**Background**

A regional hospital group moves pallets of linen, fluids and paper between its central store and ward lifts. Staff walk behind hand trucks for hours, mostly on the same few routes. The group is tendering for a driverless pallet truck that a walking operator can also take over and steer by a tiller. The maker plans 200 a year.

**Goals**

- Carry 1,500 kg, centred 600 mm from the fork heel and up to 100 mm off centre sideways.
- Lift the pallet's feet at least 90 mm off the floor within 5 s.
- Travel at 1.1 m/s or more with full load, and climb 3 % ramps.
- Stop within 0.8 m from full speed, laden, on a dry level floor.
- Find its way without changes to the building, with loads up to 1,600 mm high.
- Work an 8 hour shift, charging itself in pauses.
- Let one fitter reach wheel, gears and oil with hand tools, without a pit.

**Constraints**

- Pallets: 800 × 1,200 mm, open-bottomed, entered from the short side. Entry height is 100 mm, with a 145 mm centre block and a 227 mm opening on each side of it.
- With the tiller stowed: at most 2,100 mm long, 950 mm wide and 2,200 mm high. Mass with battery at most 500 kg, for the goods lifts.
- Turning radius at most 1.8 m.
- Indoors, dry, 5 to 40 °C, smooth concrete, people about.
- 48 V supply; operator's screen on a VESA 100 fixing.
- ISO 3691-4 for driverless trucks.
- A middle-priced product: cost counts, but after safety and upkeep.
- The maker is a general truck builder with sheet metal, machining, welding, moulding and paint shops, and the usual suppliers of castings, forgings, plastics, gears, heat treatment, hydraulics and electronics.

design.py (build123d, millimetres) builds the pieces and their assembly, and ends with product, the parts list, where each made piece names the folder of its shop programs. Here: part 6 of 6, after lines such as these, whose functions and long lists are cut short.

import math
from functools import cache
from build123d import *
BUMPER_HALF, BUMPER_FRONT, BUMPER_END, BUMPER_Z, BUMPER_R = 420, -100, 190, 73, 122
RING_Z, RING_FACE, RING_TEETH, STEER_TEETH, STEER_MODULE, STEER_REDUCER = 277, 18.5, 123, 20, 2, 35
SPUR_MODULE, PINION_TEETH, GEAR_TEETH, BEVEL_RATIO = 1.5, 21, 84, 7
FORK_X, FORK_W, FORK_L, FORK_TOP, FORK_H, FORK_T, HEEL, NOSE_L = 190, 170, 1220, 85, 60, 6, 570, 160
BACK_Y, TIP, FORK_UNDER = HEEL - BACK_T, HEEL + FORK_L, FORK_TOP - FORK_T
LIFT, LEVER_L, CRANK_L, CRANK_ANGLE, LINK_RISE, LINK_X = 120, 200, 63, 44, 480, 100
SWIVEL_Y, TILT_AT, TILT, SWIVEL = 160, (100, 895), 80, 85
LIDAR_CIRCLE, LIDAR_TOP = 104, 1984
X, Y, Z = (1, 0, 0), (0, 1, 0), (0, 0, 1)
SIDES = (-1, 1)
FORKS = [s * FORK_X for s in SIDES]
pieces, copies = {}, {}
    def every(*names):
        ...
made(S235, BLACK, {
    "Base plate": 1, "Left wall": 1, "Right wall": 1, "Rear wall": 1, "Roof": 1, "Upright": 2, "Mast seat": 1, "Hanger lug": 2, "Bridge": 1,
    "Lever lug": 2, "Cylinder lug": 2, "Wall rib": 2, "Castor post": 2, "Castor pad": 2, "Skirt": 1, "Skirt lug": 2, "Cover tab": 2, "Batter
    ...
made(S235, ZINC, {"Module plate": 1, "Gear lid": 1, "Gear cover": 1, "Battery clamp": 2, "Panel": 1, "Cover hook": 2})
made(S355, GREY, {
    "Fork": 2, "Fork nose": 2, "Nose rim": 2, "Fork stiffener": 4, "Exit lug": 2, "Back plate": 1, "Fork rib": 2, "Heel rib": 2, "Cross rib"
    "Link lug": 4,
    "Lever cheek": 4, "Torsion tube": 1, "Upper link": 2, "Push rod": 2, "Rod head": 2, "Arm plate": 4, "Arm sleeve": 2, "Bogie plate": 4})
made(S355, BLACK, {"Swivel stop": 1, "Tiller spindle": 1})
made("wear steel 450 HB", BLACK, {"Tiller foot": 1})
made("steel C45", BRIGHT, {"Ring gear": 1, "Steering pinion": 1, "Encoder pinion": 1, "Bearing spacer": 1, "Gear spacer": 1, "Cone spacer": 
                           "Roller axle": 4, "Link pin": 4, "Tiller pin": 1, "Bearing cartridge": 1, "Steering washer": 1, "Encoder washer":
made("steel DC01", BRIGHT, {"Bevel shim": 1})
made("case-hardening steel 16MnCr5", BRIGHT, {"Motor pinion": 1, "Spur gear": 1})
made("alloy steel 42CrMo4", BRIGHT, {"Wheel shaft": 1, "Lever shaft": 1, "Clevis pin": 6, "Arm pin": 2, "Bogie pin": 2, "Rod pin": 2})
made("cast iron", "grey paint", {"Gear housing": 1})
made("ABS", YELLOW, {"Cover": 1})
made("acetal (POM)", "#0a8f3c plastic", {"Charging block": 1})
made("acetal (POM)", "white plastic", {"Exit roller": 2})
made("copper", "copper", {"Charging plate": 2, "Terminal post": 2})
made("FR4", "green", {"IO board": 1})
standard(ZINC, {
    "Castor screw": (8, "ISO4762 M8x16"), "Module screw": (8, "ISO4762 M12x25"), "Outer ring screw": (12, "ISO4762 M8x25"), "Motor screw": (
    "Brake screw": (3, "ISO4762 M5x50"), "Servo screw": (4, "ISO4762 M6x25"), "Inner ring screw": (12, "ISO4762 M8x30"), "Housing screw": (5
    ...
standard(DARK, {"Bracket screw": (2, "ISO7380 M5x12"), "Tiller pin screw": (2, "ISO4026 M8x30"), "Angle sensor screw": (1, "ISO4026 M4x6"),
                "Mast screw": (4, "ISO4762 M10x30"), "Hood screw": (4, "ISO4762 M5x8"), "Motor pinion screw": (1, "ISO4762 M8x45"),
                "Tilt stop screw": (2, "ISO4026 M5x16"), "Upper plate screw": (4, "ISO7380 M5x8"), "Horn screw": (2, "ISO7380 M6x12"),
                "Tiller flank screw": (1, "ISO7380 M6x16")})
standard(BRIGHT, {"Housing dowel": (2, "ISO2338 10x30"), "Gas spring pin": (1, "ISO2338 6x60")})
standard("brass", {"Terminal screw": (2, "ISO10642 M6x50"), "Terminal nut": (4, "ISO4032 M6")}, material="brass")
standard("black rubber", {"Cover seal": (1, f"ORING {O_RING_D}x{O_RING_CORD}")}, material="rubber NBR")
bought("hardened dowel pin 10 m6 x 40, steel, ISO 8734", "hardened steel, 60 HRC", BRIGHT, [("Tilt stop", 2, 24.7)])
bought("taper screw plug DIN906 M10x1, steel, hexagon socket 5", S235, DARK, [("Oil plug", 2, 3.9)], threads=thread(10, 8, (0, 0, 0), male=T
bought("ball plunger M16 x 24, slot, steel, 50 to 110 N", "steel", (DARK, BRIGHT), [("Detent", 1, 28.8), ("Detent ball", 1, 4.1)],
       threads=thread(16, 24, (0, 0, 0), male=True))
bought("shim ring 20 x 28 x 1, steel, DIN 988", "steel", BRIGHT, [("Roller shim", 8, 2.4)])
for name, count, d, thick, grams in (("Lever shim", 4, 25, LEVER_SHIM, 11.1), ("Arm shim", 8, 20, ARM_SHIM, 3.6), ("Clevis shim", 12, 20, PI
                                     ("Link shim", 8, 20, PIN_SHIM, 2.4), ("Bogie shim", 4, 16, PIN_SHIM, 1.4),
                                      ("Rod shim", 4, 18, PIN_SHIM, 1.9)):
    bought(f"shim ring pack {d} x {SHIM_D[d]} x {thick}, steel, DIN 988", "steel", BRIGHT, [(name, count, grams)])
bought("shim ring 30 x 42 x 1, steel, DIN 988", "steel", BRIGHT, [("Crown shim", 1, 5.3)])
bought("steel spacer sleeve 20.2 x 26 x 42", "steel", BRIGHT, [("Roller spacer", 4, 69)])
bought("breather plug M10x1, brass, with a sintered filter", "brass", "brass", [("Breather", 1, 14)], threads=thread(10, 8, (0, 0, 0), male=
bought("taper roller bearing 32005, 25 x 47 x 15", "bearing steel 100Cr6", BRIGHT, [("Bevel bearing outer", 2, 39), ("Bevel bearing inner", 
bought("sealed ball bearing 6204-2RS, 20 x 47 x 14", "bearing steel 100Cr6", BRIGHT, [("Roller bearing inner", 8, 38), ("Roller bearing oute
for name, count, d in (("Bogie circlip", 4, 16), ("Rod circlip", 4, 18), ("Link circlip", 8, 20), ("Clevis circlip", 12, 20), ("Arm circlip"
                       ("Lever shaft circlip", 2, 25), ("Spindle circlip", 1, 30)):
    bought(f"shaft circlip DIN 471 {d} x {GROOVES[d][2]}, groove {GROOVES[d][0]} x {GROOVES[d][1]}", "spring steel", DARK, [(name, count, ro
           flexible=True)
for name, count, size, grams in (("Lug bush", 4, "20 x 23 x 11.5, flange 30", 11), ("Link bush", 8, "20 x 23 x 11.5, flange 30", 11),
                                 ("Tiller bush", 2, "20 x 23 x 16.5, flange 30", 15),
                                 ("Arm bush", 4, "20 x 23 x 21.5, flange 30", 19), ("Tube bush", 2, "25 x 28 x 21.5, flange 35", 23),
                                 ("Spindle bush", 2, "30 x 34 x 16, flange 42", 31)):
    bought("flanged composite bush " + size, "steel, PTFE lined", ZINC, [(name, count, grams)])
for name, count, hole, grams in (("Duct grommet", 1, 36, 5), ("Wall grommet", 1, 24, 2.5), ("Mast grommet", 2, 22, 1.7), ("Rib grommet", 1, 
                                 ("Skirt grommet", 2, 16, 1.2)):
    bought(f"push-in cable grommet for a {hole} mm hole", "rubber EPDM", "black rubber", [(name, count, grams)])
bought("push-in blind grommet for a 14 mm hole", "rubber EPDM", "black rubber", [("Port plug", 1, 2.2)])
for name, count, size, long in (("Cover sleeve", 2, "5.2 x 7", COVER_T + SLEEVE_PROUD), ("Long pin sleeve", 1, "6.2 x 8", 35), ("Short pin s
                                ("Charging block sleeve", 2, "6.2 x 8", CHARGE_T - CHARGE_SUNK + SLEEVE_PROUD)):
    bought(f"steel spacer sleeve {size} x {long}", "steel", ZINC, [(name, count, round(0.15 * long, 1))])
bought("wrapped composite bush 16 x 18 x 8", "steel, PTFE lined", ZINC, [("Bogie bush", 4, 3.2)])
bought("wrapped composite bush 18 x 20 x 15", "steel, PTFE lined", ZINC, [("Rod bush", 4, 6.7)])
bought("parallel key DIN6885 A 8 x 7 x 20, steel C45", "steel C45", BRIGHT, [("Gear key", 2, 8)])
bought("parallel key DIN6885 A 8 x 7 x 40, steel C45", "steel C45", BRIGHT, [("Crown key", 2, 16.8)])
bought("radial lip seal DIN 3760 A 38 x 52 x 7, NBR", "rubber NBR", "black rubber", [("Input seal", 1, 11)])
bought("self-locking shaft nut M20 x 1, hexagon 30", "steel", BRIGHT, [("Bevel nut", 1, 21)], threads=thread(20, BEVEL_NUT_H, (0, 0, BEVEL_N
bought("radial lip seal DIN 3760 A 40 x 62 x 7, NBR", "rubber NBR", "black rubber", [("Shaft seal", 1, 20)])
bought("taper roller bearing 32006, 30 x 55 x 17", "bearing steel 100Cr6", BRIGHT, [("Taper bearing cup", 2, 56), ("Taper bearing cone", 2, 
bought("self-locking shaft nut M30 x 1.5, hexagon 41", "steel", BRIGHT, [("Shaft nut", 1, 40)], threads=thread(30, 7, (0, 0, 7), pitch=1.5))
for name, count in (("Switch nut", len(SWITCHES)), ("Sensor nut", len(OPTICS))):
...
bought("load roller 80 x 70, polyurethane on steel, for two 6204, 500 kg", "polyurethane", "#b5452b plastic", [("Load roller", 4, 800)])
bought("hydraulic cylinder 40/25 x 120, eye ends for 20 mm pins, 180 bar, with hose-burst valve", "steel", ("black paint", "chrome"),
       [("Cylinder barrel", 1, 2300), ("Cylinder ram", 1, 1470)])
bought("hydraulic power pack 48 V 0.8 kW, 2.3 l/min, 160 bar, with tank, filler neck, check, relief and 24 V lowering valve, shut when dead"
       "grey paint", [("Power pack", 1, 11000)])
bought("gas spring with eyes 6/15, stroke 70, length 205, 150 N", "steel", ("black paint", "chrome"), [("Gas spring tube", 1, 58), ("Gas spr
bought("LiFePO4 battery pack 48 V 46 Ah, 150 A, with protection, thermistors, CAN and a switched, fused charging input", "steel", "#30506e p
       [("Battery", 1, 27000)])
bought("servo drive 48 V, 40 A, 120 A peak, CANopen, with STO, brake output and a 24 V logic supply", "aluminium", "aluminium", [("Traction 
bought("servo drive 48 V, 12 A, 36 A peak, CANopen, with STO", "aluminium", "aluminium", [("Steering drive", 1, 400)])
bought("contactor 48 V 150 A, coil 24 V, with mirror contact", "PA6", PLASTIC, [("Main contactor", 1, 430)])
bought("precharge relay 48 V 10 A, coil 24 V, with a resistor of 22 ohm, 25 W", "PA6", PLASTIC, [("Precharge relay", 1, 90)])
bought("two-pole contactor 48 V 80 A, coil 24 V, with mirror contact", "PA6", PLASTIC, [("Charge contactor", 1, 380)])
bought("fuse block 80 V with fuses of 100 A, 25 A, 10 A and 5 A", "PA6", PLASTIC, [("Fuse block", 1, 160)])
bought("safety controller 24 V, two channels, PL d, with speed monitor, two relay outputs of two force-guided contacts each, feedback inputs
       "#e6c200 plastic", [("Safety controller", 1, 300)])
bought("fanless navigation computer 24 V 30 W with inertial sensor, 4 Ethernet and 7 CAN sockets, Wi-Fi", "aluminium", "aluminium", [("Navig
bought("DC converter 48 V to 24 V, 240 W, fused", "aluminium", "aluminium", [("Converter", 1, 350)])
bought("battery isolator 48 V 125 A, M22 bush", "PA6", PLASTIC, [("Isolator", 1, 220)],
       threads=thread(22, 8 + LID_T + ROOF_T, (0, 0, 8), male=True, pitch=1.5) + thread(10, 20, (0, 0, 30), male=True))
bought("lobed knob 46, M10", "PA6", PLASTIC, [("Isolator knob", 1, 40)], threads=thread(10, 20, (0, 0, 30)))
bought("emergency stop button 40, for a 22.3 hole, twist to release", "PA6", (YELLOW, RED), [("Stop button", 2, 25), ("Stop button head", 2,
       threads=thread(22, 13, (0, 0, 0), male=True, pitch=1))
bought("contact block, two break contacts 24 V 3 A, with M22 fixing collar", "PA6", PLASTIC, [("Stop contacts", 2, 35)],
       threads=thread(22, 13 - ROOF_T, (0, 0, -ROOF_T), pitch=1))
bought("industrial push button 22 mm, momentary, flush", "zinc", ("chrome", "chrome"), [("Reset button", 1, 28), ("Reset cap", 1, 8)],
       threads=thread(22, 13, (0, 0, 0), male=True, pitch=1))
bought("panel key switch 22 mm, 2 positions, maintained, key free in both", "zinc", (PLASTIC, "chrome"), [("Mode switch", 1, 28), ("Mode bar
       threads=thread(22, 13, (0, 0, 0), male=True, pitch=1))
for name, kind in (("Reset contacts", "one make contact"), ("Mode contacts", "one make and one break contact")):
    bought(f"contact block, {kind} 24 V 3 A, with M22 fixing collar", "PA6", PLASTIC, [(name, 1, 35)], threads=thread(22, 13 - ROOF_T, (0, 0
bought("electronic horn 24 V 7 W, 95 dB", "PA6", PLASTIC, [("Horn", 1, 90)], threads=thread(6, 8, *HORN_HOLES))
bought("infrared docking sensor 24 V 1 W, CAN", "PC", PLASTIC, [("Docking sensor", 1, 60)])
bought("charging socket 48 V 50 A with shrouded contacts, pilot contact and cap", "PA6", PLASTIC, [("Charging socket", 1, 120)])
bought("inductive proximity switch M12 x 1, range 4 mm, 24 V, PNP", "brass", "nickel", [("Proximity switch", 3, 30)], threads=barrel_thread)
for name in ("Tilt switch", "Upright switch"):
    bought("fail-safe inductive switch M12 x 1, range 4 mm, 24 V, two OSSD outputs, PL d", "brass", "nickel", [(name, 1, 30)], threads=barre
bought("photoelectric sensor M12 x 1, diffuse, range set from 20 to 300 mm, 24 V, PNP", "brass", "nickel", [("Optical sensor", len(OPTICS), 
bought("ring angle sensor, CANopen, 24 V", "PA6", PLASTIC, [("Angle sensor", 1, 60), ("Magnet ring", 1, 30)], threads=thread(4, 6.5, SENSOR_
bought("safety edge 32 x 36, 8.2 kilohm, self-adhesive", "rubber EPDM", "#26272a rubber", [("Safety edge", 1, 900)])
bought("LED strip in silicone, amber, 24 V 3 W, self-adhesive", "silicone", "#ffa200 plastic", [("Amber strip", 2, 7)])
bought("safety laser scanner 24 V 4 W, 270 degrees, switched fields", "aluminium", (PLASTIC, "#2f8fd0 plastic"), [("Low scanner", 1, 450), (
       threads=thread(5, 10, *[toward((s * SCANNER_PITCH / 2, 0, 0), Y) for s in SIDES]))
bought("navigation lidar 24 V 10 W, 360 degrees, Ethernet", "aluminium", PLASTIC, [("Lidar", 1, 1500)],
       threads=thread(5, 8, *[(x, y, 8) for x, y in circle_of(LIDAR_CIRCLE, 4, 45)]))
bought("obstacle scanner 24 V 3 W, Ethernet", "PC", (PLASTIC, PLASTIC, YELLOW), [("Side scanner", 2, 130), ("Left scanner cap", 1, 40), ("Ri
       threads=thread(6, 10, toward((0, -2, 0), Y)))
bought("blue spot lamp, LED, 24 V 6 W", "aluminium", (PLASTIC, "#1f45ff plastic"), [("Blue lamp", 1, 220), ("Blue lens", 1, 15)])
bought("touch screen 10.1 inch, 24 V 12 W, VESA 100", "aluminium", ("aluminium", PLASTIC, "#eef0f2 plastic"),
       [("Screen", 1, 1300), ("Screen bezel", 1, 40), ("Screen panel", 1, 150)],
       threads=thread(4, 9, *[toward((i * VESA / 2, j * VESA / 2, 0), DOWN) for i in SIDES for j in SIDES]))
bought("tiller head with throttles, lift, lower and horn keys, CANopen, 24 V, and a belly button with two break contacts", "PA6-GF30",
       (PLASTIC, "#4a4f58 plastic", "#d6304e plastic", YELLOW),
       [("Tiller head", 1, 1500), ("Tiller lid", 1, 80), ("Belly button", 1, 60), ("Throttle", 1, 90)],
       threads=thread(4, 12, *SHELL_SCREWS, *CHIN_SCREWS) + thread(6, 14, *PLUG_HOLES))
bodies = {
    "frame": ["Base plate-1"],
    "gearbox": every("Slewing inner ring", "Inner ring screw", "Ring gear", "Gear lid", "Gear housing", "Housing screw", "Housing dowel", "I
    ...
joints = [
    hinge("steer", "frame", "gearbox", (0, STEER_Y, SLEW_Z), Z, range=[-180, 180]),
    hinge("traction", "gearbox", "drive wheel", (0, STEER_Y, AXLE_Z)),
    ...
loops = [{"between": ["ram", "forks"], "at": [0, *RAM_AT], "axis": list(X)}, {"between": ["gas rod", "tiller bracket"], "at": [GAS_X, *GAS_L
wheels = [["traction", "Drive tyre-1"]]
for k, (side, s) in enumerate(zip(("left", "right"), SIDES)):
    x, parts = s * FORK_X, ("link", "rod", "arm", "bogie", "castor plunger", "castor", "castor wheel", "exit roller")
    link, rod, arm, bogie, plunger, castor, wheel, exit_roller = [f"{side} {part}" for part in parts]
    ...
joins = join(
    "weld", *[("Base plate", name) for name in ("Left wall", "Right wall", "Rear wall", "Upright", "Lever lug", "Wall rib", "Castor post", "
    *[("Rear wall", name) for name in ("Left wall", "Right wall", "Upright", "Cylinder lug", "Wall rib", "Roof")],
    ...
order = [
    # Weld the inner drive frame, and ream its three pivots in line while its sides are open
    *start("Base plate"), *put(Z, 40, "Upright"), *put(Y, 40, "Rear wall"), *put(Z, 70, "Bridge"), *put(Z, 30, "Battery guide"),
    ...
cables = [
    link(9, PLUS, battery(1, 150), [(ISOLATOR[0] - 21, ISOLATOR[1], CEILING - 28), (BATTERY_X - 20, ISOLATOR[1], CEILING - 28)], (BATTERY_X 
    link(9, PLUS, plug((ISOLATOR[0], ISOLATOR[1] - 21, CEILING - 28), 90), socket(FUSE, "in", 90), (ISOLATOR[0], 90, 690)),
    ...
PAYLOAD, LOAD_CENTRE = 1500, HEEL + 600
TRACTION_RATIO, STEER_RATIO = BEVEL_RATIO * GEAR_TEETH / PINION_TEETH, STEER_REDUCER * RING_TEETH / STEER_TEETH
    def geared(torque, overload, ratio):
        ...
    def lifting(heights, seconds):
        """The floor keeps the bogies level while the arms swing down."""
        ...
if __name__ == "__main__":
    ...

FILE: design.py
    product = {
        "name": "Driverless pallet truck with tiller, 1500 kg",
        "yearly": 200,
        "pieces": pieces,
        "bodies": bodies,
        "joins": joins,
        "joints": joints,
        "loops": loops,
        "stops": [
            *[{"joint": "lift", "at": at, "between": ["Cylinder ram-1", "Cylinder barrel-1"]} for at in (0, LIFT)],
            *[{"joint": "tiller swivel", "at": s * SWIVEL, "between": ["Swivel stop-1", "Roof-1"]} for s in SIDES],
            *[{"joint": "tiller tilt", "at": at, "between": ["Tiller ear-1", "Tilt stop-1"]} for at in (0, TILT)],
        ],
        "couples": [
            {"follows": "bevel shaft", "drive": "traction", "ratio": -BEVEL_RATIO, "between": ["Bevel pinion-1", "Crown wheel-1"], "unit": True},
            {"follows": "traction rotor", "drive": "bevel shaft", "ratio": -GEAR_TEETH / PINION_TEETH, "between": ["Motor pinion-1", "Spur gear-1"]},
            *[{"follows": name, "drive": "steer", "ratio": -RING_TEETH / STEER_TEETH, "between": [pinion, "Ring gear-1"]} for name,
              pinion in zip(("servo pinion", "encoder pinion"), every("Steering pinion", "Encoder pinion"))],
        ],
        "followers": [{"joint": "detent", "between": ["Detent ball-1", "Tiller foot-1"], "toward": 1}],
        "rolls": {"along": list(Y), "wheels": wheels, "driven_by": "traction"},
        "drives": [
            {"joint": "traction", "by": ["Traction motor-1", "Traction rotor-1"], **geared(5, 3, TRACTION_RATIO), "brake": True, "with": "steer"},
            {"joint": "steer", "by": ["Steering servo-1", "Servo shaft-1"], **geared(1.27, 1.6, STEER_RATIO)},  # the reducer limits the peak
            {"joint": "lift", "by": ["Cylinder barrel-1", "Cylinder ram-1"], "rated": 18000, "peak": 20000, "speed": 30},  # 145 and 160 bar, 2.3 l/min
        ],
        "tools": [{"on": fork, "at": [x, LOAD_CENTRE, FORK_TOP], "payload_kg": PAYLOAD / 2} for fork, x in zip(every("Fork"), FORKS)],
        "carries": [{"on": every("Fork"), "newtons": round(9.81 * PAYLOAD)}],
        "cables": cables,
        "order": order,
        "show": [
            {"move": {"traction": 250}, "seconds": 1.2},
            *lifting(range(20, LIFT + 1, 20), 1.5),
            {"move": {"traction": -150}, "seconds": 1.2},
            {"move": {"steer": 60, "tiller tilt": 50, "tiller swivel": 40}, "seconds": 0.9},
            {"move": {"steer": 0, "tiller tilt": 0, "tiller swivel": 0}, "seconds": 0.8},
            *lifting(range(LIFT - 20, -1, -20), 1.2),
        ],
        "spec": {"grams": 400000, "size": [TIP - BUMPER_FRONT, 2 * BUMPER_HALF, LIDAR_TOP], "mates": [["Screen plate-1", "VESA 100"]], "volts": 48, "run_hours": 8,
                 "loads": [{"in": "Gear cover-1", "bar": 0.5}]},  # the warm gearbox, should its breather clog
    }
